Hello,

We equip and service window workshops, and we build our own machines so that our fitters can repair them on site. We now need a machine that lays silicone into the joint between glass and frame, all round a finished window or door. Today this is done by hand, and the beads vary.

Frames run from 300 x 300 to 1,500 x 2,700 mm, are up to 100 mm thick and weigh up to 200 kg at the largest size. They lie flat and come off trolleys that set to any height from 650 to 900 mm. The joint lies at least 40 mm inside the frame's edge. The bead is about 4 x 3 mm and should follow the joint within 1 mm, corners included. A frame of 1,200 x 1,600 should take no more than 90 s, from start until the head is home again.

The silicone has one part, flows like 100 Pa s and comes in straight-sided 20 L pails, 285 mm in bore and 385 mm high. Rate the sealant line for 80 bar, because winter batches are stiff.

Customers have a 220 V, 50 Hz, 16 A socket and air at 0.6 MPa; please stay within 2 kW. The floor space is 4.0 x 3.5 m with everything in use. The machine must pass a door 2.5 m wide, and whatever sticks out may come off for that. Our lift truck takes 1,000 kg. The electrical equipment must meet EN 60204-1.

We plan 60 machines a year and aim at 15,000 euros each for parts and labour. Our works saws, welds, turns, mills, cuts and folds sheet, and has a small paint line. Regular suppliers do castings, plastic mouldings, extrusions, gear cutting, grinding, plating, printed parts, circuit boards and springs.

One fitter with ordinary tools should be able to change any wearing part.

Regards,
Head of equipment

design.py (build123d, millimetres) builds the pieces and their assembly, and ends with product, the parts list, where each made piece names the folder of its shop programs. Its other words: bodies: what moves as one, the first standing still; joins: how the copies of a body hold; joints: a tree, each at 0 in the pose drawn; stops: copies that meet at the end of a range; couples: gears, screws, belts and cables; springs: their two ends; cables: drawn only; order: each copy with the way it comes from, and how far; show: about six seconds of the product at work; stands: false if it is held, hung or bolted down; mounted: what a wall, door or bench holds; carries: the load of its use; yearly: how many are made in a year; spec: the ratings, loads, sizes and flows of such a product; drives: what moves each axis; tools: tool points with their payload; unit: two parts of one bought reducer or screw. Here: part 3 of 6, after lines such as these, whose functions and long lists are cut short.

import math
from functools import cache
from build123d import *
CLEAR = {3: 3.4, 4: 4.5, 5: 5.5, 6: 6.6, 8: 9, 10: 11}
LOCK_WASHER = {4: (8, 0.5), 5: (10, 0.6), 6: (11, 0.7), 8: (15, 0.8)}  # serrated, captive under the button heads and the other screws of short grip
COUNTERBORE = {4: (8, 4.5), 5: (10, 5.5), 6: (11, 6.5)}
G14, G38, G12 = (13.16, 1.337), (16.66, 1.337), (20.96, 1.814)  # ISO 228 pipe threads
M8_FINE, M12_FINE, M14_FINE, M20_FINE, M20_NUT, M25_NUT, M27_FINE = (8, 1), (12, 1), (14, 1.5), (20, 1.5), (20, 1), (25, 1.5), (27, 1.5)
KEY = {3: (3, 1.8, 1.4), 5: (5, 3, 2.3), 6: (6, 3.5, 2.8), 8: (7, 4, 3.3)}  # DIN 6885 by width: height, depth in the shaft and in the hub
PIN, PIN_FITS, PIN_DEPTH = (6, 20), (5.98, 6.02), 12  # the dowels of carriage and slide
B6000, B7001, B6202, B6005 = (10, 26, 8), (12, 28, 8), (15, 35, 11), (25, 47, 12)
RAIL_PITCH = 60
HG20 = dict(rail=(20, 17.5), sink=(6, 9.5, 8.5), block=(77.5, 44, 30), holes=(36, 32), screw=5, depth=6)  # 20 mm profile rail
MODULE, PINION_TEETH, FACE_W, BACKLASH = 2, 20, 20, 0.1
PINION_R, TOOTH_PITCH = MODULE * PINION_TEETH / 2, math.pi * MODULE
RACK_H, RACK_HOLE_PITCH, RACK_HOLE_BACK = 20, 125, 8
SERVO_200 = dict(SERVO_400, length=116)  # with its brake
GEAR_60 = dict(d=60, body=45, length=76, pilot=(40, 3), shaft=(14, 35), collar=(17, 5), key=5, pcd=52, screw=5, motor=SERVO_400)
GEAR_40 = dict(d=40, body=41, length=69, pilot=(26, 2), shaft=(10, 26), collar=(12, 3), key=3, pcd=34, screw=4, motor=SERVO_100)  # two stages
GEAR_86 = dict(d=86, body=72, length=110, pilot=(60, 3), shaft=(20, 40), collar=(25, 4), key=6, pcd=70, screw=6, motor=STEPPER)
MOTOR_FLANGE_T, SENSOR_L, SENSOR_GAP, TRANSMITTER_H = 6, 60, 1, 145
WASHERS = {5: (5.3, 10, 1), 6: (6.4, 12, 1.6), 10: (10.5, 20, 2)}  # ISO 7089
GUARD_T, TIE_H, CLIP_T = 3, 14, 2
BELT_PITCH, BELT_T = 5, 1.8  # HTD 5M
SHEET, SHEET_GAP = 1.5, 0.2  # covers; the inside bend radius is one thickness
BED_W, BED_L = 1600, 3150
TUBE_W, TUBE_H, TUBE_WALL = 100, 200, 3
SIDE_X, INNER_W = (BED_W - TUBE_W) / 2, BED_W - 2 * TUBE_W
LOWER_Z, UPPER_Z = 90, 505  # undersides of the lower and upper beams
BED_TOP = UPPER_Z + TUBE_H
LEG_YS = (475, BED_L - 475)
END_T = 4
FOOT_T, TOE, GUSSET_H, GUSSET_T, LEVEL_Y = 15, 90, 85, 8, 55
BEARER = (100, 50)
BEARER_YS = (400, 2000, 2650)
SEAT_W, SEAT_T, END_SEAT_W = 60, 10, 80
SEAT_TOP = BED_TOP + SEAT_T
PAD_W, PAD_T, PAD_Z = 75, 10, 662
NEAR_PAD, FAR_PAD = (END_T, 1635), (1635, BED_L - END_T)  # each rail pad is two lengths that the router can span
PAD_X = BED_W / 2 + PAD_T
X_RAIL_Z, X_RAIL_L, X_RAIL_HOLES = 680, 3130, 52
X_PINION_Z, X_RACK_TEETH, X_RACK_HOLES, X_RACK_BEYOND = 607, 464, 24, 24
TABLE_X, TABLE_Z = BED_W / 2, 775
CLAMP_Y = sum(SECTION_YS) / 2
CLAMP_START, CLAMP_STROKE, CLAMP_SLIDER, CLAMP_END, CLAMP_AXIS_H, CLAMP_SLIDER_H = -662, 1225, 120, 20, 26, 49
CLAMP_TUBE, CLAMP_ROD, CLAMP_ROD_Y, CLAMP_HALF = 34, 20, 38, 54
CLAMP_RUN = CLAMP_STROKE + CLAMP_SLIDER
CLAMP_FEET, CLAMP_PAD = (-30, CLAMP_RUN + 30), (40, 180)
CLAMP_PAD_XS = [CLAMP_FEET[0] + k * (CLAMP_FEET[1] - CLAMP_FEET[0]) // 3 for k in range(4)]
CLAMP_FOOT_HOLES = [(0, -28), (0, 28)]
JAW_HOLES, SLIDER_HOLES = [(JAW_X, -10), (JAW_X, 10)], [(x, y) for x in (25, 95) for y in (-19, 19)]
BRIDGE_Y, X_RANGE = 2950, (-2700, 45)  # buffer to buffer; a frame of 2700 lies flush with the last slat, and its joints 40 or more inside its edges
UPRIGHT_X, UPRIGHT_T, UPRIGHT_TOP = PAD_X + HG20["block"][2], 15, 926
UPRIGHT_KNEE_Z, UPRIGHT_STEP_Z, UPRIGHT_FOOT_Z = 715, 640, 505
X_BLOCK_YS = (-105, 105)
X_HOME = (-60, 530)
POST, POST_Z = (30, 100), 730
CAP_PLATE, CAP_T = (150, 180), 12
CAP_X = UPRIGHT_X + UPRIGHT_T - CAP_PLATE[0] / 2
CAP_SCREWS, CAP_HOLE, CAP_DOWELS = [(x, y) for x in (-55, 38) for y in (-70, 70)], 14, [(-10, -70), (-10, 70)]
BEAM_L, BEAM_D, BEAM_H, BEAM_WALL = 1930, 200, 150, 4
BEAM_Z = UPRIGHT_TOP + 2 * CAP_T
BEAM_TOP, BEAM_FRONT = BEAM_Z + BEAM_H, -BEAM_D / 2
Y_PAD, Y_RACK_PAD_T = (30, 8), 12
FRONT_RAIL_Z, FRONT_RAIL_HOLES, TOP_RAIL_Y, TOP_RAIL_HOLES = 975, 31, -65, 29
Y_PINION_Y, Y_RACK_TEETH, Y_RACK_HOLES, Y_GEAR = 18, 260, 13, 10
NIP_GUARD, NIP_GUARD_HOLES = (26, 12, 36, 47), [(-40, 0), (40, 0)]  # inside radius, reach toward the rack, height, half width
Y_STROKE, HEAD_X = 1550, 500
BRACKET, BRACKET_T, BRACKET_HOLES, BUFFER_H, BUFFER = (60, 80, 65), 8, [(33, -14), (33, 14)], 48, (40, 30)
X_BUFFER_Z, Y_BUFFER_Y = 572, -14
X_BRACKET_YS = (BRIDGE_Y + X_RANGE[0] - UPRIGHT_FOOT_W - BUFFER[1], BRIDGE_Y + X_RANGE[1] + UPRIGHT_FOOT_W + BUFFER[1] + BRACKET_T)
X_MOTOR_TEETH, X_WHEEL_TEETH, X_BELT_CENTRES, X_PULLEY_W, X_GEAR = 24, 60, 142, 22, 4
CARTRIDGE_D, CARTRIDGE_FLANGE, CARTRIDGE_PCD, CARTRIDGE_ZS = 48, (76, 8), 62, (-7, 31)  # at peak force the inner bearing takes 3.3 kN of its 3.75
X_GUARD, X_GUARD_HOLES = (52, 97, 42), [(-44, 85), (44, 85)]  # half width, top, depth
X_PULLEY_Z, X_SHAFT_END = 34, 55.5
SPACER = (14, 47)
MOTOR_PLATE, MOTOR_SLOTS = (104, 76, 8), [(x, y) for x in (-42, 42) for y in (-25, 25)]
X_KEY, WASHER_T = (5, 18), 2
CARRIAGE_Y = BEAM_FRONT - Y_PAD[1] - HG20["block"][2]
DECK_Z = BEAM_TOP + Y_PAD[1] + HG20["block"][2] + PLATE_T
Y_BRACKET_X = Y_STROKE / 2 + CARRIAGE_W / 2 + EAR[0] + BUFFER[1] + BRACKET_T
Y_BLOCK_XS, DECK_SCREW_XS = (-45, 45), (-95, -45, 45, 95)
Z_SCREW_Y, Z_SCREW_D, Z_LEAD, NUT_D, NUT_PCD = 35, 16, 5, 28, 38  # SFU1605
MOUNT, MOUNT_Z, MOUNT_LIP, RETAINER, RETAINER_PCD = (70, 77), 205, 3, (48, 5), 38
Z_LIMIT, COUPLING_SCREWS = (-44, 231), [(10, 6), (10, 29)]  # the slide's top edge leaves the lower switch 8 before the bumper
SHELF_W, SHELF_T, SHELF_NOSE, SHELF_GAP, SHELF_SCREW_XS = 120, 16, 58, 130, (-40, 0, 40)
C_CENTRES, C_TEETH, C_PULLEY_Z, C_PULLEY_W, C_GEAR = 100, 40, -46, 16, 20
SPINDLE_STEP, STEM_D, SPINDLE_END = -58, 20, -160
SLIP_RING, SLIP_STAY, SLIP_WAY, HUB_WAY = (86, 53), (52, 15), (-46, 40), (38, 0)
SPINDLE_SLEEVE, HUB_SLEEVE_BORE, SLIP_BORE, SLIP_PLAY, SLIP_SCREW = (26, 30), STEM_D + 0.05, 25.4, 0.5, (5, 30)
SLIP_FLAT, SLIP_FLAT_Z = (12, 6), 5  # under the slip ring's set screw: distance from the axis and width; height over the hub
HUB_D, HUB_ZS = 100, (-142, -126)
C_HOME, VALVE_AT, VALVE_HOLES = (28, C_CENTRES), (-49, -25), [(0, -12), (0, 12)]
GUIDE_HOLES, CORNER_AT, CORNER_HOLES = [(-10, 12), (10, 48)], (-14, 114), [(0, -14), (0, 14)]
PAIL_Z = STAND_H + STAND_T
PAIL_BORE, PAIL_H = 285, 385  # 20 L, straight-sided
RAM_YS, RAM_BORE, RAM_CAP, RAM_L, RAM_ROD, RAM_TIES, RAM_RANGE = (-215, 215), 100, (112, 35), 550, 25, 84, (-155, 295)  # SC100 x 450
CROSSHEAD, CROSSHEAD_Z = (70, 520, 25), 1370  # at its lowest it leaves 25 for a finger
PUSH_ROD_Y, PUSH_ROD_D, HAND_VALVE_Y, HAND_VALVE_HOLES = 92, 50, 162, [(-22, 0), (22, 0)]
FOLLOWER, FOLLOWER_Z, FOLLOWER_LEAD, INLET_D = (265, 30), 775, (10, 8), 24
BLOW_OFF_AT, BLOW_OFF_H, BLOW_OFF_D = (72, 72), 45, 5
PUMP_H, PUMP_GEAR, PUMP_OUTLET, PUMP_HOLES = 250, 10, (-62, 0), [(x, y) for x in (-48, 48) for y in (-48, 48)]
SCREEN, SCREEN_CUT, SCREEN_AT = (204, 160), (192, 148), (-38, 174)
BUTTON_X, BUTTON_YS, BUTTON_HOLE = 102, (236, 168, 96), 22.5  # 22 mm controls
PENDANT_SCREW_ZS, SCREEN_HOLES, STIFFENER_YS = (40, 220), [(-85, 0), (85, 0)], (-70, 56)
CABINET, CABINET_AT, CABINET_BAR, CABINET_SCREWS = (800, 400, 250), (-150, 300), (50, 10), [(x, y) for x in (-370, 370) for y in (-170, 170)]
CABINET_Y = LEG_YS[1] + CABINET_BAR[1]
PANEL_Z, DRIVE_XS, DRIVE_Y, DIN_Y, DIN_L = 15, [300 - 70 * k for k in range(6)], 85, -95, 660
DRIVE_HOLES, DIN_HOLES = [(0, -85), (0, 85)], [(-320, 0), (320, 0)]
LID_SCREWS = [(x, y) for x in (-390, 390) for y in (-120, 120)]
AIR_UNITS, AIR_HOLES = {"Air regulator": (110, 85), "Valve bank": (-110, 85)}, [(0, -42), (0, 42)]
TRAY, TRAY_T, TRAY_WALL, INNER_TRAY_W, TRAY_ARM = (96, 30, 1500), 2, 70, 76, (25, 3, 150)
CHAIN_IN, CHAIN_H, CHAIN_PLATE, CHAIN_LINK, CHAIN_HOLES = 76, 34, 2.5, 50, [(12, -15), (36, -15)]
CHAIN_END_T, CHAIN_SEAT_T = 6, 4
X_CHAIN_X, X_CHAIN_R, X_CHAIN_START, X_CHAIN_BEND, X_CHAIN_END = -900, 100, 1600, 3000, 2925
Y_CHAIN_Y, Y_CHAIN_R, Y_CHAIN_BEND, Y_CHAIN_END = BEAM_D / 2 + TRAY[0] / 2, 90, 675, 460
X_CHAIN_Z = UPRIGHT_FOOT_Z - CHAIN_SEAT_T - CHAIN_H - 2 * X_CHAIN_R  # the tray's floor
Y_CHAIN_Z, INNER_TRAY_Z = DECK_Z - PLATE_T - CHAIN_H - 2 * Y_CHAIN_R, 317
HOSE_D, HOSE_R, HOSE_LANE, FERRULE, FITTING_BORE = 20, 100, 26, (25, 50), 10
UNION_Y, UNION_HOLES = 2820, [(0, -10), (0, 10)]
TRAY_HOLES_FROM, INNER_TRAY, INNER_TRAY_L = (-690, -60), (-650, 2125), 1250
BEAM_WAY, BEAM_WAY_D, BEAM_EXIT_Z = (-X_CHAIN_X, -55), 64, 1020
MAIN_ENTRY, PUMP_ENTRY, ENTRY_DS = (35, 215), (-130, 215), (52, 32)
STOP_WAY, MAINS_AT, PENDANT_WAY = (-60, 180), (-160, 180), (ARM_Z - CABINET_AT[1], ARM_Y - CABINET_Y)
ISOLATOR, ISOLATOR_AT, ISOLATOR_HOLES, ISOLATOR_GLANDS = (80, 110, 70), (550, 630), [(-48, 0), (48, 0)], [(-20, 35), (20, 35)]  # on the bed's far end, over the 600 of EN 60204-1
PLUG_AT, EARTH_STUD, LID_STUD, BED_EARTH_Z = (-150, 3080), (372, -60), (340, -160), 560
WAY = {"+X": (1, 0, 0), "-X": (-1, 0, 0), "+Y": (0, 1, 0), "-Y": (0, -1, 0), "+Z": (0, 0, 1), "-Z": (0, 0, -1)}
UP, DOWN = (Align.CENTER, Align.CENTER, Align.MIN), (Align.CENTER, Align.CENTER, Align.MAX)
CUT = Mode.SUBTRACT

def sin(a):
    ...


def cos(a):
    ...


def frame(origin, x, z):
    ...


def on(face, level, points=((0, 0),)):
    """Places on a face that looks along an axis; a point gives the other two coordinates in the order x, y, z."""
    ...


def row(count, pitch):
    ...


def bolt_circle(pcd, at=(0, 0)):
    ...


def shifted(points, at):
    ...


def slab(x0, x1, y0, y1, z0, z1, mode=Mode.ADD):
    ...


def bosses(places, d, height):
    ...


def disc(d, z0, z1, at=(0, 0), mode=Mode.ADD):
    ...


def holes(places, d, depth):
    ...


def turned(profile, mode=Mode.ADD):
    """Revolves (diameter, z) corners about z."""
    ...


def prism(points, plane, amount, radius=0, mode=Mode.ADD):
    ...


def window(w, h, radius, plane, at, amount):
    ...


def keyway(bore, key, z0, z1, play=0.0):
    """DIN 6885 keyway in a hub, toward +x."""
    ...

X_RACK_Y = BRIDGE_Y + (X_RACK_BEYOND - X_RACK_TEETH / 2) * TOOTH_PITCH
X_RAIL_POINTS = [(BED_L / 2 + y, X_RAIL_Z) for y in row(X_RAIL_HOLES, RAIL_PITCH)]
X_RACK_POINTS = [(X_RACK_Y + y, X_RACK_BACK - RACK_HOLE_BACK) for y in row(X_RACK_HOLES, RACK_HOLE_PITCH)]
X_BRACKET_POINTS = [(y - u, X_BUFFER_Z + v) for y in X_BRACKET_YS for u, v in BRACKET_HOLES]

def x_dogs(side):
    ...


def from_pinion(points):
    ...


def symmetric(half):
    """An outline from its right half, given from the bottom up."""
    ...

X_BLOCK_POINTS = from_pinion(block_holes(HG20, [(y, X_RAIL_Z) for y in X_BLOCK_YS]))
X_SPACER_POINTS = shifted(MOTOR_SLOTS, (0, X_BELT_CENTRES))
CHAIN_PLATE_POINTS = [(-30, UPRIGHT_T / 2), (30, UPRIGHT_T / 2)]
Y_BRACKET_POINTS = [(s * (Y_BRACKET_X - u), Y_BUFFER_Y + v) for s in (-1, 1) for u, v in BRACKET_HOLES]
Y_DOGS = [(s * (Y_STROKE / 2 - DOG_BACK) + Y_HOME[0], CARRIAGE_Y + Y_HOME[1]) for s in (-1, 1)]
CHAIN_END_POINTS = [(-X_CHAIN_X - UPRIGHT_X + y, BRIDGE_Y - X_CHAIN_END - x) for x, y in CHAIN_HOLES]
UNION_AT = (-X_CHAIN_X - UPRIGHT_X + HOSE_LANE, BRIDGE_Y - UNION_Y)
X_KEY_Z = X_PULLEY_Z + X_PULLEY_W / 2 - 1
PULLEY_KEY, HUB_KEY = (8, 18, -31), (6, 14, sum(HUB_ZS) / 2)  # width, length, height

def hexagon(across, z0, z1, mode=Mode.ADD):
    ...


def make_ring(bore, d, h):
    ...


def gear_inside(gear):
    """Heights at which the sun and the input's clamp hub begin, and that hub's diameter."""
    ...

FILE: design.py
def make_gear_case(gear):
    """The output face is z = 0, the shaft points down, the motor sits on top."""
    motor, length, (_, hub, hub_d) = gear["motor"], gear["length"], gear_inside(gear)
    a = motor["size"] / 2
    with BuildPart() as p:
        disc(gear["d"], 0, gear["body"])
        prism([(-a, -a), (a, -a), (a, a), (-a, a)], Plane.XY.offset(gear["body"]), length - gear["body"], 3)
        disc(gear["pilot"][0], -gear["pilot"][1], 0)
        disc(gear["collar"][0] + 0.1, -gear["pilot"][1], 13, mode=CUT)
        disc(gear["d"] - 12, 13, hub, mode=CUT)
        disc(hub_d + 0.1, hub, length, mode=CUT)
        holes(on("+Z", length), motor["pilot"][0] + 0.04, motor["pilot"][1] + 0.5)
        holes(on("-Z", 0, bolt_circle(gear["pcd"])), gear["screw"], 11)
        holes(on("+Z", length, bolt_circle(motor["pcd"])), motor["screw"], 12)
    return p.part


def make_gear_output(gear):
    (d, length), (collar_d, collar), key = gear["shaft"], gear["collar"], gear["key"]
    with BuildPart() as p:
        turned([(0, -length), (d, -length), (d, -collar), (collar_d, -collar), (collar_d, 13.1), (gear["d"] - 13, 13.1), (gear["d"] - 13, gear_inside(gear)[0] - 0.1), (0, gear_inside(gear)[0] - 0.1)])
        slab(0, d / 2 + 0.4 * key, -key / 2, key / 2, 2 - length, -collar - 3)
        holes(on("-Z", -length), min(gear["screw"], 5), 12)
    return p.part


def make_gear_input(gear):
    (sun, hub, hub_d), top, bore = gear_inside(gear), gear["length"] - 4, gear["motor"]["shaft"][0]
    with BuildPart() as p:
        turned([(0, sun), (10, sun), (10, hub), (hub_d, hub), (hub_d, top), (bore, top), (bore, hub + 3), (0, hub + 3)])
    return p.part


def pulley_d(teeth):
    return teeth * BELT_PITCH / math.pi - 1.14


def pulley(teeth, width, bore, key, hub_d, hub_zs, flanges=2):
    d = pulley_d(teeth)
    with BuildSketch() as rim:
        Circle(d / 2)
        with PolarLocations(d / 2 - 0.6, teeth):
            Circle(1.5, mode=CUT)
    extrude(rim.sketch, width)
    for z in (0, width - 1.5)[:flanges]:
        disc(d + 5, z, z + 1.5)
    disc(hub_d, *hub_zs)
    disc(bore, *hub_zs, mode=CUT)
    keyway(bore, key, *hub_zs)


def make_x_wheel():
    """Without flanges, so that the belt slides on; a key reaches the cartridge's screws through its web."""
    with BuildPart() as p:
        pulley(X_WHEEL_TEETH, X_PULLEY_W, B6202[0], X_KEY[0], 24, (CARTRIDGE_ZS[1] - X_PULLEY_Z, X_PULLEY_W), flanges=0)
        holes(on("+Z", X_PULLEY_W, bolt_circle(CARTRIDGE_PCD)), 14, X_PULLEY_W)
    return p.part


def make_x_pulley():
    with BuildPart() as p:
        pulley(X_MOTOR_TEETH, X_PULLEY_W, GEAR_60["shaft"][0], GEAR_60["key"], 28, (0, GEAR_60["shaft"][1] + 1 - GEAR_60["collar"][1]))
    return p.part


def make_spindle_pulley():
    """Flanged below only, so that it slides up into the belt."""
    with BuildPart() as p:
        pulley(C_TEETH, C_PULLEY_W, B6005[0], PULLEY_KEY[0], 38, (0, -SHELF_T - C_PULLEY_Z), flanges=1)
    return p.part


C_FLAG, C_PULLEY_SINK = (26, 0), -SHELF_T - GEAR_40["shaft"][1] - 1 - C_PULLEY_Z


def make_c_pulley():
    with BuildPart() as p:
        pulley(C_TEETH, C_PULLEY_W, GEAR_40["shaft"][0], GEAR_40["key"], 22, (0, -SHELF_T - GEAR_40["collar"][1] - C_PULLEY_Z))
        holes(on("-Z", 0), 18, C_PULLEY_SINK)
        holes(on("+Z", C_PULLEY_W, [C_FLAG]), 4, 10)
    return p.part


def make_belt(teeth_a, teeth_b, centres, width):
    """Round a pulley on the origin and one on +y."""
    with BuildPart() as p:
        for t, mode in ((BELT_T, Mode.ADD), (0, CUT)):
            a, b = pulley_d(teeth_a) / 2 + t, pulley_d(teeth_b) / 2 + t
            s = (a - b) / centres
            c = math.sqrt(1 - s * s)
            with BuildSketch():
                with BuildLine():
                    ThreePointArc((-a * c, a * s), (0, -a), (a * c, a * s))
                    Line((a * c, a * s), (b * c, centres + b * s))
                    ThreePointArc((b * c, centres + b * s), (0, centres + b), (-b * c, centres + b * s))
                    Line((-b * c, centres + b * s), (-a * c, a * s))
                make_face()
            extrude(amount=width / 2, both=True, mode=mode)
    return p.part


Z_BEARINGS, Z_LOCK = MOUNT_Z + MOUNT_LIP, MOUNT_Z + MOUNT_LIP + 2 * B7001[2]
Z_COUPLING, COUPLING_Z, Z_SCREW_TOP, NUT_FLANGE_T = (30, 35), Z_LOCK + 10, Z_LOCK + 23, 10


def make_ball_screw():
    with BuildPart() as p:
        turned([(0, -B6000[2]), (B6000[0], -B6000[2]), (B6000[0], 0), (14, 0), (14, 3), (Z_SCREW_D, 3), (Z_SCREW_D, Z_BEARINGS), (B7001[0], Z_BEARINGS), (B7001[0], Z_LOCK + 9), (10, Z_LOCK + 9), (10, Z_SCREW_TOP), (0, Z_SCREW_TOP)])
    return p.part


def make_ball_nut():
    with BuildPart() as p:
        disc(48, 0, NUT_FLANGE_T)
        for s in (-1, 1):
            slab(-24, 24, s * 20, s * 25, 0, NUT_FLANGE_T, CUT)
        disc(NUT_D, -32, 0)
        disc(Z_SCREW_D + 0.06, -32, NUT_FLANGE_T, mode=CUT)
        holes(on("+Z", NUT_FLANGE_T, bolt_circle(NUT_PCD)), CLEAR[5], NUT_FLANGE_T)
    return p.part


def make_coupling():
    (d, length), bore = Z_COUPLING, SERVO_200["shaft"][0]
    with BuildPart() as p:
        turned([(10, 0), (d, 0), (d, 12), (d - 3, 12), (d - 3, length - 12), (d, length - 12), (d, length), (bore, length), (bore, 15), (10, 15)])
        holes(on("+Y", d / 2, COUPLING_SCREWS), 4, 9)  # sockets of the clamp screws
    return p.part


def make_sensor():
    """The sensing face is z = 0, the lead leaves on top."""
    return make_ring(0, M8_FINE[0], SENSOR_L)


def make_corner_switch():
    """Looks down through its lens."""
    with BuildPart() as p:
        slab(-11, 11, 0, 14, -20, 20)
        disc(10, -24, -20, (0, 7))
        holes(on("+Y", 14, CORNER_HOLES), CLEAR[4], 14)
    return p.part


def make_gun_valve():
    with BuildPart() as p:
        slab(-9, 9, -18, 18, 0, 40)
        slab(-11, 11, -14, 14, 40, 70)
        holes(on("-Z", 0, VALVE_HOLES), 4, 11)
    return p.part


SLIP_TOP = -SHELF_T - SPACER[1]


def make_slip_stator():
    d, h = SLIP_RING
    with BuildPart() as p:
        disc(d, SLIP_TOP - h, SLIP_TOP)
        slab(30, SLIP_STAY[0] + 8, SLIP_STAY[1] - 8, SLIP_STAY[1] + 8, SLIP_TOP - 3, SLIP_TOP)
        disc(36.1, SLIP_TOP - h, SLIP_TOP, mode=CUT)
        holes(on("+Z", SLIP_TOP, [SLIP_STAY]), CLEAR[6], 3)
    return p.part


SLIP_FOOT = HUB_ZS[1] + SLIP_PLAY
SLIP_SCREW_AT = on("-Y", -SLIP_FLAT[0] - SLIP_SCREW[1], [(0, HUB_ZS[1] + SLIP_FLAT_Z)])[0]


def make_slip_rotor():
    bore, low, top = SLIP_BORE, SLIP_TOP - SLIP_RING[1] - 0.1, SPINDLE_STEP - SLIP_PLAY
    with BuildPart() as p:
        turned([(bore, SLIP_FOOT), (SLIP_RING[0], SLIP_FOOT), (SLIP_RING[0], low), (36, low), (36, SLIP_TOP + 0.1), (44, SLIP_TOP + 0.1), (44, top), (bore, top)])
        holes([SLIP_SCREW_AT * Pos(0, 0, 2)], SLIP_SCREW[0], SLIP_SCREW[1] + 2)
    return p.part


def make_transmitter():
    with BuildPart() as p:
        turned([(0, -10), (G14[0], -10), (G14[0], 0), (34, 0), (34, 18), (42, 20), (42, 74), (30, 82), (30, 122), (20, 128), (20, TRANSMITTER_H - 3), (14, TRANSMITTER_H), (0, TRANSMITTER_H)])
        hexagon(41, 2, 16)
    return p.part


def make_hose_end():
    (d, length), m = FERRULE, G12[0]
    with BuildPart() as p:
        turned([(0, -10), (m, -10), (m, 0), (d, 0), (d, length), (0, length)])
        hexagon(27, 0, 10)
        disc(FITTING_BORE, -10, length, mode=CUT)
    return p.part


UNION_REACH = CHAIN_H / 2 + FERRULE[1]


def make_hose_union():
    """An elbow block with a hose end on +x and on -y."""
    with BuildPart() as p:
        Box(CHAIN_H, CHAIN_H, CHAIN_H)
        for face in ("+X", "-Y"):
            bosses(on(face, 0), FERRULE[0], UNION_REACH)
        holes(on("+X", UNION_REACH), FITTING_BORE, UNION_REACH + FITTING_BORE / 2 + 1)
        holes(on("-Y", -UNION_REACH), FITTING_BORE - 0.2, UNION_REACH)
        holes(on("+Z", CHAIN_H / 2, UNION_HOLES), 6, 8)
    return p.part


def make_blow_off_valve():
    with BuildPart() as p:
        turned([(0, -10), (G14[0], -10), (G14[0], 0), (15, 0), (15, BLOW_OFF_H - 12), (12, BLOW_OFF_H - 10), (12, BLOW_OFF_H), (0, BLOW_OFF_H)])
        hexagon(17, 0, 10)
    return p.part


HOSE_ELBOW, AIR_ELBOW = (G14[0], 8, 18, 14, 38, 6), (5, 4, 9, 7, 16, 2.5)  # thread, its length, body, height and reach of the mouth, bore
SWIVEL_ELBOW = (G38[0], 10, FERRULE[0] + 2, 22, FERRULE[1] + 12, FITTING_BORE)

def make_elbow(thread, stud, body, height, reach, bore):
    with BuildPart() as p:
        disc(thread, -stud, 0)
        slab(-body / 2, body / 2, -body / 2, body / 2, 0, height + body / 2)
        bosses(on("+X", 0, [(0, height)]), body - 2, reach)
        disc(bore, -stud, height + bore / 2, mode=CUT)
        holes(on("+X", reach, [(0, height)]), bore - 0.2, reach)
    return p.part


def make_clamp_barrel():
    with BuildPart() as p:
        for x0, s, foot in ((0, -1, CLAMP_FEET[0]), (CLAMP_RUN, 1, CLAMP_FEET[1])):
            slab(x0, x0 + s * CLAMP_END, 1 - CLAMP_HALF, CLAMP_HALF - 1, 0, 47)
            slab(x0, foot + s * 10, -40, 40, 0, 8)
            holes(on("+Z", 8, shifted(CLAMP_FOOT_HOLES, (foot, 0))), CLEAR[6], 8)
        bosses(on("+X", 0, [(0, CLAMP_AXIS_H)]), CLAMP_TUBE, CLAMP_RUN)
        bosses(on("+X", 0, [(-CLAMP_ROD_Y, CLAMP_AXIS_H), (CLAMP_ROD_Y, CLAMP_AXIS_H)]), CLAMP_ROD, CLAMP_RUN)
        disc(12, 45, 58, (CLAMP_RUN + CLAMP_END / 2, -36))  # air elbow
    return p.part


def make_clamp_slider():
    with BuildPart() as p:
        slab(0, CLAMP_SLIDER, -CLAMP_HALF, CLAMP_HALF, 4, CLAMP_SLIDER_H)
        holes(on("-X", 0, [(0, CLAMP_AXIS_H)]), CLAMP_TUBE + 0.1, CLAMP_SLIDER)
        holes(on("-X", 0, [(-CLAMP_ROD_Y, CLAMP_AXIS_H), (CLAMP_ROD_Y, CLAMP_AXIS_H)]), CLAMP_ROD + 0.06, CLAMP_SLIDER)
        holes(on("+Z", CLAMP_SLIDER_H, SLIDER_HOLES), 4, 9)
    return p.part


def make_ram_cylinder():
    (cap, t), ties = RAM_CAP, bolt_circle(RAM_TIES / cos(45))
    with BuildPart() as p:
        for z in (0, RAM_L - t):
            prism([(i * cap / 2, j * cap / 2) for i, j in ((-1, -1), (1, -1), (1, 1), (-1, 1))], Plane.XY.offset(z), t, 12)
        disc(RAM_BORE + 6, t, RAM_L - t)
        disc(55, RAM_L, RAM_L + 25)
        bosses(on("+Z", t, ties), 10, RAM_L - 2 * t)
        bosses(on("+Z", RAM_L, ties), 16, 4)
        disc(RAM_BORE, t, RAM_L - t, mode=CUT)
        disc(RAM_ROD + 0.1, t, RAM_L + 25, mode=CUT)
        holes(on("-Z", 0, ties), 10, 18)
    return p.part


def make_ram_rod():
    low, top, m = RAM_CAP[1] - RAM_RANGE[0], CROSSHEAD_Z - PAIL_Z, M20_FINE[0]
    high = RAM_L - RAM_CAP[1] - RAM_RANGE[1]
    with BuildPart() as p:
        turned([(0, low), (RAM_BORE - 0.1, low), (RAM_BORE - 0.1, high), (RAM_ROD, high), (RAM_ROD, top), (m, top), (m, top + 40), (0, top + 40)])
    return p.part


def make_reed_switch():
    with BuildPart() as p:
        slab(-9, 4, -7, 16, 0, 26)
        disc(10, 0, 26, mode=CUT)
        slab(0, 4, -5, 5, 0, 26, CUT)
    return p.part


def make_pail():
    d = PAIL_BORE + 4
    ribs = [q for z, h, out in ((PAIL_H - 62, 5, 8), (PAIL_H - 36, 5, 8), (PAIL_H - 10, 10, 11)) for q in ((d, z), (d + out, z), (d + out, z + h), (d, z + h))]
    with BuildPart() as p:
        turned([(0, 0), (d, 0), *ribs[:-1], (PAIL_BORE + 3, PAIL_H), (PAIL_BORE, PAIL_H - 6), (PAIL_BORE, 3), (0, 3)])
        bail = Edge.make_spline([((d / 2 + 1) * cos(a - 25), (d / 2 + 1) * sin(a - 25), PAIL_H - 50 - 140 * sin(a)) for a in range(10, 171, 20)])
        sweep(Face(Wire.make_circle(2.5, Plane(bail @ 0, z_dir=bail % 0))), bail)
    return p.part


def make_pump_case():
    top = PUMP_H - 8
    with BuildPart() as p:
        slab(-58, 58, -58, 58, 0, 12)
        slab(PUMP_OUTLET[0] - 20, 50, -38, 38, 0, 90)
        disc(50, 90, top)
        disc(100, top, PUMP_H)
        for d, z0, z1 in ((INLET_D, 0, 30), (40.2, 29.9, 60.1), (16.1, 60, PUMP_H), (32.2, PUMP_H - 46, PUMP_H), (GEAR_86["pilot"][0] + 0.04, PUMP_H - 3.5, PUMP_H)):
            disc(d, z0, z1, mode=CUT)
        holes(on("-X", PUMP_OUTLET[0], [(0, 45)]), 12, 50)
        holes(on("+Z", 90, [PUMP_OUTLET]), 14, 54)
        holes(on("+Z", 90, [PUMP_OUTLET]), G12[0], 14)
        holes(on("+Z", 12, PUMP_HOLES), CLEAR[8], 12)
        holes(on("+Z", PUMP_H, bolt_circle(GEAR_86["pcd"])), CLEAR[6], 8)
    return p.part


def make_pump_shaft():
    (bore, length), top = GEAR_86["shaft"], PUMP_H - GEAR_86["collar"][1]
    with BuildPart() as p:
        turned([(0, 30), (40, 30), (40, 60), (16, 60), (16, PUMP_H - 45), (32, PUMP_H - 45), (32, top), (bore, top), (bore, PUMP_H - length - 1), (0, PUMP_H - length - 1)])
        keyway(bore, GEAR_86["key"], PUMP_H - length - 1, top)
    return p.part


def make_hand_valve():
    with BuildPart() as p:
        slab(-30, 30, -20, 20, 0, 6)
        slab(-16, 16, -20, 20, 6, 32)
        disc(22, 32, 44)
        bosses(on("-Y", 0, [(0, 39)]), 8, 55)
        bosses(on("-X", -16, [(12, 22)]), 12, 8)  # blow-off button
        holes(on("+Z", 6, HAND_VALVE_HOLES), CLEAR[5], 6)
    return p.part


def make_knob():
    with BuildPart() as p:
        turned([(0, 0), (18, 0), (20, 10), (36, 14), (36, 22), (28, 26), (0, 26)])
        holes(on("-Z", 0), 10, 18)
    return p.part


def make_screen():
    """Its bezel lies under z = 0, its body stands inside the pendant."""
    with BuildPart() as p:
        Box(*SCREEN, 5, align=DOWN)
        fillet(p.edges().filter_by(Axis.Z), 4)
        Box(SCREEN_CUT[0] - 1, SCREEN_CUT[1] - 1, 30, align=UP)
        window(SCREEN[0] - 30, SCREEN[1] - 34, 0, Plane.XY.offset(-5), (0, 0), 1)
        holes(on("+Z", 30, SCREEN_HOLES), 4, 10)
    return p.part


def make_screen_clamp():
    with BuildPart() as p:
        slab(-7, 18, -15, 15, 30, 33)
        slab(15, 18, -15, 15, SHEET, 30)
        holes(on("+Z", 33), CLEAR[4], 3)
    return p.part


def make_control(head, height, handle=0):
    """A 22 mm panel control; its head stands on z = 0."""
    with BuildPart() as p:
        turned([(0, -45), (20, -45), (20, -16), (22, -16), (22, 0), (30, 0), (30, 6), (24, 6), (24, height - 9 if head > 24 else 7), (head, height - 8 if head > 24 else 8), (head, height - 2), (head - 8, height), (0, height)])
        if handle:
            slab(-3, 3, -head / 2, head / 2, height - 2, height + handle)
    return p.part


def make_isolator():
    """A main switch in its own box, with two glands below."""
    w, h, d = ISOLATOR
    with BuildPart() as p:
        Box(w, h, d, align=UP)
        fillet(p.edges().filter_by(Axis.Z), 6)
        Box(2 * ISOLATOR_HOLES[1][0] + 16, 20, 3, align=UP)
        disc(56, d, d + 10)
        slab(-5, 5, -26, 26, d + 10, d + 28)
        bosses(on("-Y", -h / 2, ISOLATOR_GLANDS), 24, 20)
        holes(on("+Z", 3, ISOLATOR_HOLES), CLEAR[5], 3)
    return p.part


def make_cabinet():
    """Its back is z = 0; y is up."""
    w, h, d = CABINET
    with BuildPart() as p:
        Box(w, h, d, align=UP)
        slab(SHEET - w / 2, w / 2 - SHEET, SHEET - h / 2, h / 2 - SHEET, SHEET, d - 4, CUT)
        window(w - 40, h - 40, 5, Plane.XY.offset(d - 4), (0, 0), 4)
        slab(-345, 345, -178, 178, PANEL_Z - 2, PANEL_Z)
        bosses(on("+Z", SHEET, [(x, y) for x in (-330, 0, 330) for y in (-160, 160)]), 12, PANEL_Z - 2 - SHEET)
        bosses(on("+Z", SHEET, [EARTH_STUD]), 6, 20)
        holes(on("+Z", SHEET, CABINET_SCREWS), CLEAR[8], SHEET)
        bosses(on("-Z", PANEL_Z, PANEL_POINTS), 8, 5)
        bosses(on("-Z", d, LID_SCREWS), 9, 6)
        holes(on("+Z", PANEL_Z, PANEL_POINTS), 4, 5)
        holes(on("+Z", d, LID_SCREWS), 5, 6)
        for at, size in zip((MAIN_ENTRY, PUMP_ENTRY), ENTRY_DS):
            holes(on("+X", w / 2, [at]), size, SHEET)
        holes(on("-X", -w / 2, [STOP_WAY, MAINS_AT, PENDANT_WAY, *AIR_UNITS.values()]), BUTTON_HOLE, SHEET)
        holes(on("-X", -w / 2, AIR_POINTS), CLEAR[5], SHEET)
    return p.part


PANEL_POINTS = [q for x in DRIVE_XS for q in shifted(DRIVE_HOLES, (x, DRIVE_Y))] + shifted(DIN_HOLES, (0, DIN_Y))
AIR_POINTS = [q for at in AIR_UNITS.values() for q in shifted(AIR_HOLES, at)]


def make_cabinet_lid():
    with BuildPart() as p:
        Box(*CABINET[:2], 2, align=UP)
        holes(on("+Z", 2, LID_SCREWS), CLEAR[5], 2)
        disc(6, -14, 0, LID_STUD)
        for x in (-250, 250):
            with Locations(*[(x, y, 0) for y in row(9, 12)]):
                Box(110, 5, 2, align=UP, mode=CUT)
    return p.part


def make_grommet(hole, wall):
    bore = hole - 4
    with BuildPart() as p:
        turned([(bore, 1.5), (hole + 5, 1.5), (hole + 5, 0), (hole, 0), (hole, -wall), (hole + 1.2, -wall), (hole - 1, -wall - 2.5), (bore, -wall - 2.5)])
    return p.part


def make_gland():
    with BuildPart() as p:
        turned([(9, -12), (22, -12), (22, 0), (27, 0), (27, 18), (20, 24), (9, 24)])
    return p.part


def clip_centre(bore):
    return bore / 2 + 9, bore / 2 + 1.5


def make_clip(bore):
    """A P-clip: its screw is on z, its loop lies along y."""
    with BuildPart() as p:
        slab(-7, clip_centre(bore)[0], -6, 6, 0, CLIP_T)
        bosses(on("+Y", -6, [clip_centre(bore)]), bore + 2, 12)
        holes(on("+Y", 6, [clip_centre(bore)]), bore, 12)
        holes(on("+Z", CLIP_T), CLEAR[5], CLIP_T)
    return p.part


def make_tie_mount():
    with BuildPart() as p:
        Box(28, 28, 4, align=UP)
        bosses(on("+Y", -2.5, [(0, TIE_H)]), 22, 5)
        holes(on("+Y", 2.5, [(0, TIE_H)]), 19, 5)
    return p.part


def make_mains_plug():
    """IEC 60309, 16 A."""
    with BuildPart() as p:
        turned([(0, 0), (22, 0), (30, 25), (48, 35), (54, 85), (54, 92), (43, 92), (43, 128), (38, 128), (38, 95), (0, 95)])
        bosses(on("+Z", 95, [(9 * cos(a), 9 * sin(a)) for a in (0, 120, 240)]), 5, 30)
    return p.part


def make_drive(width, depth):
    with BuildPart() as p:
        slab(-width / 2, width / 2, -91, 91, 0, 3)
        slab(-width / 2, width / 2, -75, 75, 3, depth)
        with Locations(*[(0, y, depth) for y in (-45, 0, 45)]):
            Box(width - 16, 32, 10, align=UP)  # plugs and display
        holes(on("+Z", 3, DRIVE_HOLES), CLEAR[4], 3)
    return p.part


def make_din_rail():
    """EN 60715 top-hat rail, 35 x 7.5."""
    with BuildPart() as p:
        prism(symmetric([(13.5, 0), (13.5, 6.5), (17.5, 6.5), (17.5, 7.5), (12.5, 7.5), (12.5, 1)]), Plane.YZ.offset(-DIN_L / 2), DIN_L)
        holes(on("+Z", 1, DIN_HOLES), CLEAR[4], 1)
    return p.part


def make_din_unit(width, height, depth):
    with BuildPart() as p:
        slab(-width / 2, width / 2, -height / 2, height / 2, 4, depth - 16)
        slab(-width / 2, width / 2, -22, 22, depth - 16, depth)
        slab(-width / 2, width / 2, -17.5, 17.5, 6.5, 7.5, CUT)
        slab(-width / 2, width / 2, -15, 15, 4, 6.5, CUT)
    return p.part


def make_air_unit(bowl):
    """Stands on z = 0; x is up."""
    with BuildPart() as p:
        slab(-25, 25, -52, 52, 0, 50)
        if bowl:
            bosses(on("-X", -25, [(0, 26)]), 38, 75)
            bosses(on("+X", 25, [(0, 26)]), 32, 40)
            disc(40, 50, 66)
            slab(25, 70, 22, 50, 8, 42)  # solenoid of the dump valve
            bosses(on("-Y", -52, [(0, 25)]), 17, 10)
            bosses(on("-Y", -62, [(0, 25)]), 12, 20)  # plug for the shop's air line
        else:
            with Locations(*[(0, y, 50) for y in (-30, 0, 30)]):
                Box(70, 22, 24, align=UP)
        holes(on("-Z", 0, AIR_HOLES), 5, 12)
    return p.part


def chain_links(stations, y0, barred):
    """Side plates from y0 outward and cross bars, for links between stations (x, z)."""
    h, edges, bars = CHAIN_H / 2 - 0.3, ([], []), []
    for a, b in zip(stations, stations[1:]):
        link = Pos((a[0] + b[0]) / 2, 0, (a[1] + b[1]) / 2) * Rot(0, -math.degrees(math.atan2(b[1] - a[1], b[0] - a[0])), 0)
        for s, edge in zip((-1, 1), edges):
            half = math.dist(a, b) / 2 - 7
            edge += [(link * Pos(x, 0, s * z)).position for x, z in ((-half, h - 6), (3 - half, h), (half - 3, h), (half, h - 6))]
            bars += [link * Pos(0, 0, s * (h - 1.5))] * barred(a, b)
    plate = Face(Wire.make_polygon(edges[0] + edges[1][::-1]))
    for y in (y0, -y0 - CHAIN_PLATE):
        extrude(Pos(0, y, 0) * plate, CHAIN_PLATE, dir=(0, 1, 0))
    with Locations(*bars):
        Box(10, 2 * y0 + 2, 2)


def make_chain_run(length):
    count = round(length / CHAIN_LINK)
    with BuildPart() as p:
        chain_links([(k * length / count, CHAIN_H / 2) for k in range(count + 1)], CHAIN_IN / 2, lambda a, b: a[0] > 0)
        slab(0, CHAIN_LINK, -CHAIN_IN / 2 - 1, CHAIN_IN / 2 + 1, 0, CHAIN_END_T)
        holes(on("-Z", 0, CHAIN_HOLES), 6, CHAIN_END_T)
    return p.part


def make_chain_bend(radius, reach):
    """From the bend's lowest link on x = 0 round to the moving end at x = -reach."""
    count, y0, top = max(round(reach / CHAIN_LINK), 1), CHAIN_IN / 2 + CHAIN_PLATE + 0.5, 2 * radius + CHAIN_H
    stations = [(radius * sin(a), CHAIN_H / 2 + radius * (1 - cos(a))) for a in range(0, 180, 36)] + [(-k * reach / count, top - CHAIN_H / 2) for k in range(count + 1)]
    with BuildPart() as p:
        chain_links(stations, y0, lambda a, b: a[1] > CHAIN_H + 10 and b[0] > 1 - reach)
        slab(-reach, CHAIN_LINK - reach, -y0 - 1, y0 + 1, top - CHAIN_END_T, top)
        holes(on("+Z", top, shifted(CHAIN_HOLES, (-reach, 0))), 6, CHAIN_END_T)
    return p.part


# ================================================================ where each copy stands, what holds it, and the order of assembly
PLACES, BODIES, JOINS, FASTENERS = {}, {"bed": []}, [], {}
SIDES = {"right": 1, "left": -1}
ORIGIN = Location()


def put(piece, body, *places):
    """Enters copies of a piece on a body and gives their names."""
    known = PLACES.setdefault(piece, [])
    names = [f"{piece}-{len(known) + k + 1}" for k in range(len(places))]
    known += places
    BODIES.setdefault(body, []).extend(names)
    return names


def join(kind, first, second):
    """Joins copies pair by pair; a single copy on one side meets all on the other."""
    count = max(len(first), len(second))
    JOINS.extend([first[k % len(first)], second[k % len(second)], kind] for k in range(count))


def way(place, local=(0, 0, 1)):
    return [round(v, 4) + 0.0 for v in (place * Pos(*WAY.get(local, local))).position - place.position]


def spot(place, *local):
    return [round(v, 3) for v in (place * Pos(*(local or (0, 0, 0)))).position]


def step(names, direction, travel):
    return {"put": names, "from": list(WAY[direction]) if isinstance(direction, str) else direction, "travel": travel}


def fit(piece, body, base, places, travel):
    """Copies that go in along their own z: the step that puts them."""
    return step(put(piece, body, *[base * q for q in places]), way(base * places[0]), travel)


def screws(d, length, body, base, places, kind="Screw"):
    name = f"{kind} M{d}x{length}"
    FASTENERS[name] = (kind, d, length)
    return fit(name, body, base, places, length + 12)


def washer_screws(d, length, body, base, places):
    """Washers, then their screws."""
    return [fit(f"Washer M{d}", body, base, places, 20), screws(d, length, body, base, [q * Pos(0, 0, WASHERS[d][2]) for q in places])]


def pins(body, hosts, base, places, plate_t):
    """Dowels, driven through a plate into the edge of what stands behind it."""
    fitted = fit("Dowel 6", body, base, [q * Pos(0, 0, -plate_t - PIN[1] / 2) for q in places], PIN[1] + plate_t)
    join("press", fitted["put"], hosts)
    return fitted


def clip(bore, body, place):
    return [fit(f"Clip {bore}", body, place, [ORIGIN], 20), screws(5, 10, body, place, on("+Z", CLIP_T), "Button screw")]


def tie_mounts(host, *places):
    fitted = fit("Tie mount", "bed", ORIGIN, places, 40)
    join("glue", fitted["put"], host)
    return fitted


def turning_in(done, move):
    """The same step for copies that are first brought in sideways."""
    return {"put": done["put"], "path": [[(done["travel"] + 10) * v for v in done["from"]], move]}


def group(name, steps, direction, travel):
    return [{"group": name, "steps": steps}, step(["@" + name], direction, travel)]


def first(names):
    return {"put": names}


def rivet_nuts(body, host, base, places, size=8):
    fitted = fit(f"Rivet nut M{size}", body, base, places, 25)
    join("crimp", fitted["put"], host)  # set blind, by pulling up a bulge behind the wall
    return fitted


def grommets(piece, body, host, base, places):
    fitted = fit(piece, body, base, places, 15)
    join("snap", fitted["put"], host)
    return fitted


def sensor(body, place, nut_z):
    """A proximity switch that is screwed in from behind, with its lock nut."""
    return [fit("Proximity switch", body, place, [ORIGIN], SENSOR_L + 10), fit("Switch nut", body, place, [Pos(0, 0, nut_z)], SENSOR_L)]


def bearing(name, inner_body, outer_body, place):
    return put(f"{name} inner ring", inner_body, place), put(f"{name} outer ring", outer_body, place)


def gear_motor(tag, gear, names, body, output_body, rotor_body, place, turn=0):
    """A planetary reducer and its motor: their copies, and the steps that put the motor on."""
    (reducer, motor), top = names, place * Pos(0, 0, gear["length"])
    parts = dict(case=put(f"{reducer} case", body, place), output=put(f"{reducer} output", output_body, place * Rot(0, 0, turn)), input=put(f"{reducer} input", rotor_body, place),
                 stator=put(f"{motor} stator", body, top), rotor=put(f"{motor} rotor", rotor_body, top), place=place, top=top)
    join("clamp", parts["input"], parts["rotor"])
    parts["reducer"] = parts["case"] + parts["output"] + parts["input"]
    parts["steps"] = [step(parts["stator"] + parts["rotor"], way(place), 60), screws(gear["motor"]["screw"], 16, body, top, on("+Z", MOTOR_FLANGE_T, bolt_circle(gear["motor"]["pcd"])))]
    DRIVES[tag] = parts
    return parts


def shaft_end(size, body, place):
    """End washer and screw that draw a keyed hub against its shoulder."""
    return [fit(f"End washer M{size}", body, place, [ORIGIN], 20), screws(size, 12, body, place, on("+Z", WASHER_T), "Lock screw")]


# Every screw on the bridge, carriage, slide, head, clamp and ram is fitted with threadlocker.
DRIVES, ORDER = {}, []

# ---------------------------------------------------------------- bed: MAG welded on a jig; its pads milled and drilled; then painted
along_x = lambda y, z: frame((0, y, z), "-Y", "+X")
along_y = lambda x, z: frame((x, BED_L / 2, z), "+X", "+Y")
standing = lambda s, y, z: frame((s * SIDE_X, y, z), (0, s, 0), "+Z")
LOWER_MID, UPPER_MID, LEG_MID = LOWER_Z + TUBE_H / 2, UPPER_Z + TUBE_H / 2, (UPPER_Z + FOOT_T) / 2
BED, FEET = {}, []
for side, s in SIDES.items():
    out = [s, 0, 0]
    lower = put("Lower beam", "bed", along_y(s * SIDE_X, LOWER_MID))
    post = put("Middle post", "bed", standing(s, BED_L / 2, (LOWER_Z + TUBE_H + UPPER_Z) / 2))
    legs = put("Leg", "bed", standing(s, LEG_YS[0], LEG_MID)) + put("Pendant leg" if s > 0 else "Leg", "bed", standing(s, LEG_YS[1], LEG_MID))
    beam = put(f"Side beam {side}", "bed", along_y(s * SIDE_X, UPPER_MID))
    pad = sum((put(f"{name} {side}", "bed", frame((s * BED_W / 2, sum(span) / 2, PAD_Z), (0, s, 0), (s, 0, 0))) for name, span in (("Rail pad", NEAR_PAD), ("Far rail pad", FAR_PAD))), [])
    seat = put(f"Table seat {side}", "bed", frame((s * (TABLE_X - SEAT_W / 2), BED_L / 2, BED_TOP), "+Y", "+Z"))
    steps = [first(lower), step(post, "+Z", 50), step(legs[:1], "-Y", 50), step(legs[1:], "+Y", 50), step(beam, "+Z", 50), *[step([name], out, 50) for name in pad], step(seat, "+Z", 50)]
    for leg, y, toe in zip(legs, LEG_YS, (-1, 1)):
        place = Pos(s * SIDE_X, y, 0) * Rot(0, 0, 90 + 90 * toe)
        foot = put("Foot", "bed", place)
        gussets = put("Gusset", "bed", *[place * frame((x, -TUBE_H / 2, FOOT_T), "-Y", "-X") for x in (TUBE_W / 2 - 2, GUSSET_T + 2 - TUBE_W / 2)])
        steps += [step(foot, "-Z", 50), step(gussets, [0, toe, 0], 120)]
        join("weld", foot, [leg])
        join("weld", gussets, foot)
        join("weld", gussets, [leg])
        FEET += foot
    for a, b in ((legs, lower), (post, lower), (legs, beam), (post, beam), (pad, beam), (seat, beam)):
        join("weld", a, b)
    BED[side] = dict(lower=lower, post=post, legs=legs, beam=beam, steps=steps)
ties = put("End tie", "bed", *[along_x(y - TUBE_W / 2, LOWER_MID) for y in LEG_YS])
middle_tie = put("Middle tie", "bed", along_x(BED_L / 2, LOWER_Z + TUBE_W / 2))
flat_bearers = put("Bearer", "bed", *[along_x(y, BED_TOP - BEARER[1] / 2) for y in (END_T + BEARER[0] / 2, BED_L - END_T - BEARER[0] / 2, CLAMP_Y)])
bearers = put("Bearer", "bed", *[frame((0, y, BED_TOP - BEARER[0] / 2), "-Z", "+X") for y in BEARER_YS])
near_end, far_end = (frame((0, y, (UPPER_Z + SEAT_TOP) / 2), "+X", face) for y, face in ((END_T, "-Y"), (BED_L - END_T, "+Y")))
end_plates = put("End plate", "bed", near_end) + put("Switch plate", "bed", far_end)
end_seats = put("Near end seat", "bed", Pos(0, END_T + END_SEAT_W / 2, BED_TOP)) + put("Far end seat", "bed", Pos(0, BED_L - END_T - END_SEAT_W / 2, BED_TOP))
CLAMP = Pos(CLAMP_START, CLAMP_Y, SEAT_TOP)
clamp_pads = put("Clamp pad", "bed", *[CLAMP * Pos(x, 0, -SEAT_T) for x in CLAMP_PAD_XS])
CAB = frame((CABINET_AT[0], CABINET_Y, CABINET_AT[1]), "-X", "+Y")
cabinet_bars = put("Cabinet bar", "bed", *[frame((CABINET_AT[0] + x, LEG_YS[1], (LOWER_Z + BED_TOP) / 2), "+Z", "+Y") for x, y in CABINET_SCREWS if y > 0])
ARM_YS = (BED_L / 2 + 70, LEG_YS[1] - 60)
outer_arms = put("Tray arm", "bed", *[frame((-BED_W / 2, y, X_CHAIN_Z - TRAY_T), "+Y", "-X") for y in ARM_YS])
inner_arms = put("Tray arm", "bed", *[frame((-INNER_W / 2, y, INNER_TRAY_Z - TRAY_T), "-Y", "+X") for y in ARM_YS])
X_CHAIN = frame((X_CHAIN_X, X_CHAIN_START, X_CHAIN_Z), "+Y", "+Z")
trays = put("Tray", "bed", X_CHAIN * Pos(-TRAY_HOLES_FROM[0], 0, -TRAY_T)) + put("Inner tray", "bed", frame((*INNER_TRAY, INNER_TRAY_Z - TRAY_T), "+Y", "+Z"))
for half in BED.values():
    for a, b in ((ties, half["legs"]), (middle_tie, half["lower"]), (flat_bearers + bearers, half["beam"]), (end_plates, half["beam"])):
        join("weld", a, b)
for a, b in ((end_seats, flat_bearers[:2]), (clamp_pads, flat_bearers[2:]), (cabinet_bars, ties[1:]), (cabinet_bars, bearers[2:]), (outer_arms, trays[:1]), (inner_arms, trays[1:]),
             (outer_arms, BED["left"]["lower"] + BED["left"]["legs"][1:]), (inner_arms, BED["left"]["post"] + BED["left"]["legs"][1:])):
    join("weld", a, b)
ORDER += [*BED["left"]["steps"], step(ties + middle_tie + flat_bearers + bearers, "+X", 100), *group("right side", BED["right"]["steps"], "+X", 200), step(end_plates[:1], "-Y", 50), step(end_plates[1:], "+Y", 50),
          step(end_seats + clamp_pads, "+Z", 50), step(outer_arms, "-X", 100), step(inner_arms, "+X", 100), step(trays[:1], "-X", 200), step(trays[1:], "+X", 200), step(cabinet_bars, "+Y", 100),
          fit("Levelling screw", "bed", ORIGIN, on("+Z", 20, [(s * SIDE_X, y + toe * (TUBE_H / 2 + LEVEL_Y)) for s in (1, -1) for y, toe in zip(LEG_YS, (-1, 1))]), 30)]
UNDER_TABLE, PUMP_LINE_Z = UPPER_Z + 80, CABINET_AT[1] + PUMP_ENTRY[0]  # ways of the clamp's tubes and of the pail unit's cables
ORDER += [turning_in(tie_mounts(BED["right"]["beam"], *[frame((INNER_W / 2, y, UNDER_TABLE), "+Z", "-X") for y in (1700, 2200, 2695)]), [0, 0, 300]),
          tie_mounts(BED["left"]["lower"], *[frame((-BED_W / 2, y, PUMP_LINE_Z), "+Z", "-X") for y in (1900, 2500)])]

# ---------------------------------------------------------------- X guides, racks and buffers
X = {}
for side, s in SIDES.items():
    face, pad_at = "+X" if s > 0 else "-X", lambda y, z: frame((s * PAD_X, y, z), (0, s, 0), (s, 0, 0))
    rail, blocks = put("X rail", "bed", pad_at(BED_L / 2, X_RAIL_Z)), put("Block 20", "bridge", *[pad_at(BRIDGE_Y + y, X_RAIL_Z) for y in X_BLOCK_YS])
    rack = put("X rack", "bed", pad_at(X_RACK_Y, X_PINION_Z + PINION_R))
    ORDER += [rivet_nuts("bed", BED[side]["beam"], ORIGIN, on(face, s * BED_W / 2, X_BRACKET_POINTS + x_dogs(s))), screws(8, 16, "bed", ORIGIN, on(face, s * BED_W / 2, x_dogs(s)), "Lock screw"),
              step(rail, face, 50), screws(5, 16, "bed", ORIGIN, on(face, s * (PAD_X + HG20["rail"][1] - HG20["sink"][2]), X_RAIL_POINTS)),
              step(blocks, "+Y", 400), step(rack, face, 50), screws(6, 20, "bed", ORIGIN, on(face, s * (PAD_X + FACE_W - COUNTERBORE[6][1]), X_RACK_POINTS))]
    X[side] = dict(rack=rack, blocks=blocks, face=face)


def buffer(body, place, inside):
    """An angle bracket with its buffer on the inner or outer face: the buffer's name and the steps."""
    seat, back = (on("+X", BRACKET_T, [(BUFFER_H, 0)]), on("-X", 0, [(BUFFER_H, 0)]))[::1 if inside else -1]
    steps = [step(put("Buffer bracket", body, place), way(place, "+Y"), 50), screws(8, 20, body, place, on("+Y", BRACKET_T, BRACKET_HOLES)), fit("Buffer", body, place, seat, 20), screws(8, 20, body, place, back)]
    return steps[2]["put"][0], steps


for side, s in SIDES.items():
    X[side]["buffers"] = []
    for y, inside in zip(X_BRACKET_YS, (False, True)):
        name, steps = buffer("bed", frame((s * BED_W / 2, y, X_BUFFER_Z), "-Y", (0, 0, s)), inside)
        X[side]["buffers"].append(name)
        ORDER += steps
ORDER += [step(put("X chain run", "bed", X_CHAIN) + put("X chain bend", "bridge", X_CHAIN * Pos(X_CHAIN_BEND - X_CHAIN_START, 0, 0)), "+Z", 40),
          screws(6, 8, "bed", X_CHAIN, on("-Z", -TRAY_T, CHAIN_HOLES), "Button screw")]

# ---------------------------------------------------------------- bridge
BRIDGE = Pos(0, BRIDGE_Y, 0)
beam = put("Beam", "bridge", BRIDGE * frame((0, 0, BEAM_Z + BEAM_H / 2), "+Y", "+X"))
FRONT_PAD, TOP_PAD, RACK_PAD = BRIDGE * frame((0, BEAM_FRONT, FRONT_RAIL_Z), "+X", "-Y"), BRIDGE * Pos(0, TOP_RAIL_Y, BEAM_TOP), BRIDGE * Pos(0, Y_PINION_Y + PINION_R + RACK_H - MODULE - RACK_HOLE_BACK, BEAM_TOP)
Y_CHAIN = BRIDGE * Pos(0, Y_CHAIN_Y, Y_CHAIN_Z)
bridge_steps = [first(beam), step(put("Front pad", "bridge", FRONT_PAD), "-Y", 50), step(put("Top pad", "bridge", TOP_PAD) + put("Rack pad", "bridge", RACK_PAD), "+Z", 50),
                step(put("Tray", "bridge", Y_CHAIN * Pos(-TRAY_HOLES_FROM[1], 0, -TRAY_T)), "+Y", 50)]
for side, s in SIDES.items():
    X[side]["cap"] = Pos(s * CAP_X, BRIDGE_Y, UPRIGHT_TOP) * Rot(0, 0, 90 - 90 * s)
    X[side]["foot"] = put("Beam foot", "bridge", X[side]["cap"] * Pos(0, 0, CAP_T))
    bridge_steps += [step(put("Beam cap", "bridge", BRIDGE * frame((s * BEAM_L / 2, 0, BEAM_Z + BEAM_H / 2), "+Y", (s, 0, 0))), [s, 0, 0], 50), step(X[side]["foot"], "-Z", 50)]
join("weld", [name for done in bridge_steps[1:] for name in done["put"]], beam)
for side, s in SIDES.items():
    U = X[side]["U"] = frame((s * UPRIGHT_X, BRIDGE_Y, X_PINION_Z), (0, s, 0), (s, 0, 0))
    plate = X[side]["plate"] = put("Upright", "bridge", U)
    post = put("Upright post", "bridge", Pos(s * (UPRIGHT_X - POST[0] / 2), BRIDGE_Y, (POST_Z + UPRIGHT_TOP) / 2))
    cap = put("Upright cap", "bridge", X[side]["cap"])
    for a, b in ((post, plate), (cap, plate), (post, cap)):
        join("weld", a, b)
    inward = [-s, 0, 0]
    ORDER += [*group(f"upright {side}", [first(plate), step(post, inward, 50), step(cap, "+Z", 50), step(put("Pinion guard", "bridge", U), inward, 50),
                                         screws(4, 12, "bridge", U, on("-Z", -GUARD_T, NIP_GUARD_HOLES))], [s, 0, 0], 200),
              screws(5, 20, "bridge", U, on("+Z", UPRIGHT_T, X_BLOCK_POINTS))]
bridge_steps += [grommets("Beam grommet", "bridge", beam, BRIDGE, on("-Z", BEAM_Z, [(s * BEAM_WAY[0], BEAM_WAY[1]) for s in (-1, 1)])),
                 grommets("Beam grommet", "bridge", beam, BRIDGE, on("+Y", BEAM_D / 2, [(X_CHAIN_X, BEAM_EXIT_Z)]))]
ORDER += group("beam", bridge_steps, "+Z", 200)
for half in X.values():
    dowels = put("Dowel", "bridge", *[half["cap"] * Pos(*q, 2) for q in CAP_DOWELS])
    join("press", dowels, half["foot"])
    ORDER += [*[turning_in(done, way(half["cap"], (0, 4 * y, 0))) for y in sorted({y for x, y in CAP_SCREWS})
                for done in washer_screws(10, 25, "bridge", half["cap"], on("-Z", 0, [q for q in CAP_SCREWS if q[1] == y]))], step(dowels, "-Z", 30)]
CHAIN_PLATE_AT = frame((-UPRIGHT_X, BRIDGE_Y, UPRIGHT_FOOT_Z - CHAIN_SEAT_T), "-X", "+Z")
UNION = CHAIN_PLATE_AT * Pos(*UNION_AT, -CHAIN_H / 2)
ORDER += [step(put("Chain plate", "bridge", CHAIN_PLATE_AT), "-X", 140), screws(5, 12, "bridge", CHAIN_PLATE_AT, on("-Z", 0, [(x, y) for y, x in CHAIN_PLATE_POINTS])), step(put("Hose union", "bridge", UNION), "-X", 140),
          screws(6, 10, "bridge", CHAIN_PLATE_AT, on("+Z", CHAIN_SEAT_T, CHAIN_END_POINTS + shifted(UNION_HOLES, UNION_AT)), "Button screw")]

# ---------------------------------------------------------------- X drives: servo, 4:1 planetary, 24:60 belt, pinion
DOG_H = 8 + LOCK_WASHER[8][1]  # the home and limit switches sense the head of an M8 screw
X_HOME_Z = BED_W / 2 + DOG_H + SENSOR_GAP - UPRIGHT_X

for side, s in SIDES.items():
    U, face, back = X[side]["U"], X[side]["face"], [-s, 0, 0]
    wheel_body, pulley_body = f"x pinion {side}", f"x pulley {side}"
    cartridge, shaft = put("Cartridge", "bridge", U), put("Pinion shaft", wheel_body, U)
    rings = [bearing("Bearing 6202", wheel_body, "bridge", U * Pos(0, 0, z)) for z in (CARTRIDGE_ZS[0], CARTRIDGE_ZS[1] - B6202[2])]
    for inner, outer in rings:
        join("press", outer, cartridge)
        join("press", inner, shaft)
    key = put("Key 5x18", wheel_body, U * Pos(B6202[0] / 2 - KEY[X_KEY[0]][1], 0, X_KEY_Z))
    # The shaft is pressed in while a tube backs the first inner ring; the second bearing is then pressed on by both its rings at once.
    ORDER += group(f"cartridge {side}", [first(cartridge), step(sum(rings[0], []), back, 30), step(shaft, back, 90), step(put("Bearing spacer", wheel_body, U * Pos(0, 0, CARTRIDGE_ZS[0] + B6202[2])), face, 60),
                                         step(sum(rings[1], []), face, 50), step(key, way(U, "+X"), 20)], face, 100)
    wheel = put("X wheel", wheel_body, U * Pos(0, 0, X_PULLEY_Z))
    ORDER += [*washer_screws(6, 20, "bridge", U, on("+Z", UPRIGHT_T + CARTRIDGE_FLANGE[1], bolt_circle(CARTRIDGE_PCD))), step(wheel, face, 50), *shaft_end(5, wheel_body, U * Pos(0, 0, X_PULLEY_Z + X_PULLEY_W))]
    seat = U * Pos(0, X_BELT_CENTRES, UPRIGHT_T + SPACER[1])
    drive = gear_motor(f"x {side}", GEAR_60, ("X reducer", "Servo 400 W"), "bridge", pulley_body, f"x rotor {side}", seat * Pos(0, 0, MOTOR_PLATE[2]))
    pulley_at = U * Pos(0, X_BELT_CENTRES, X_PULLEY_Z)
    small = put("X pulley", pulley_body, pulley_at)
    ORDER += [fit("Spacer", "bridge", U, on("+Z", UPRIGHT_T, X_SPACER_POINTS), 30),
              *group(f"x motor {side}", [first(put("Motor plate", "bridge", seat)), step(drive["reducer"], face, 60), screws(5, 16, "bridge", seat, on("-Z", 0, bolt_circle(GEAR_60["pcd"]))),
                                         step(small, back, 50), *shaft_end(5, pulley_body, pulley_at * Rot(180, 0, 0)), *drive["steps"]], face, 100),
              *washer_screws(6, 70, "bridge", seat, on("+Z", MOTOR_PLATE[2], MOTOR_SLOTS))]
    belt = put("X belt", "bridge", U * Pos(0, 0, X_PULLEY_Z + X_PULLEY_W / 2))
    X[side].update(shaft=shaft, wheel=wheel, small=small, belt=belt, home=U * Pos(*from_pinion([X_HOME])[0], X_HOME_Z))
    guard_at = U * Pos(0, 0, UPRIGHT_T + SPACER[1] + SHEET)
    ORDER += [{"put": belt, "in_place": "wound"},  # an endless belt: laid round the small pulley with the motor plate slid in, then slid onto the wheel
              *sensor("bridge", X[side]["home"], UPRIGHT_T - X_HOME_Z), fit("Spacer", "bridge", U, on("+Z", UPRIGHT_T, X_GUARD_HOLES), 30),
              step(put("Wheel guard", "bridge", guard_at * Rot(0, 180, 0)), face, 60), screws(6, 60, "bridge", guard_at, on("+Z", 0, X_GUARD_HOLES))]

# ---------------------------------------------------------------- Y guides, rack, carriage and drive
CAR = Pos(HEAD_X, BRIDGE_Y + CARRIAGE_Y, DECK_Z)
for name, pad, count, face in (("Front rail", FRONT_PAD, FRONT_RAIL_HOLES, "-Y"), ("Top rail", TOP_PAD, TOP_RAIL_HOLES, "+Z")):
    base = pad * Pos(0, 0, Y_PAD[1])
    ORDER += [step(put(name, "bridge", base), face, 50), screws(5, 16, "bridge", base, on("+Z", HG20["rail"][1] - HG20["sink"][2], [(x, 0) for x in row(count, RAIL_PITCH)])),
              step(put("Block 20", "carriage", *[base * Pos(HEAD_X + x, 0, 0) for x in Y_BLOCK_XS]), "+X", 620)]
y_rack = put("Y rack", "bridge", BRIDGE * Pos(0, Y_PINION_Y + PINION_R, BEAM_TOP + Y_RACK_PAD_T))
ORDER += [step(y_rack, "+Z", 50), screws(6, 20, "bridge", RACK_PAD, on("+Z", Y_RACK_PAD_T + FACE_W - COUNTERBORE[6][1], [(x, 0) for x in row(Y_RACK_HOLES, RACK_HOLE_PITCH)])),
          rivet_nuts("bridge", beam, BRIDGE, on("+Z", BEAM_TOP, Y_BRACKET_POINTS + Y_DOGS)), screws(8, 16, "bridge", BRIDGE, on("+Z", BEAM_TOP, Y_DOGS), "Lock screw")]
y_buffers = []
for s in (-1, 1):
    name, steps = buffer("bridge", BRIDGE * frame((s * Y_BRACKET_X, Y_BUFFER_Y, BEAM_TOP), (-s, 0, 0), (0, s, 0)), True)
    y_buffers.append(name)
    ORDER += steps
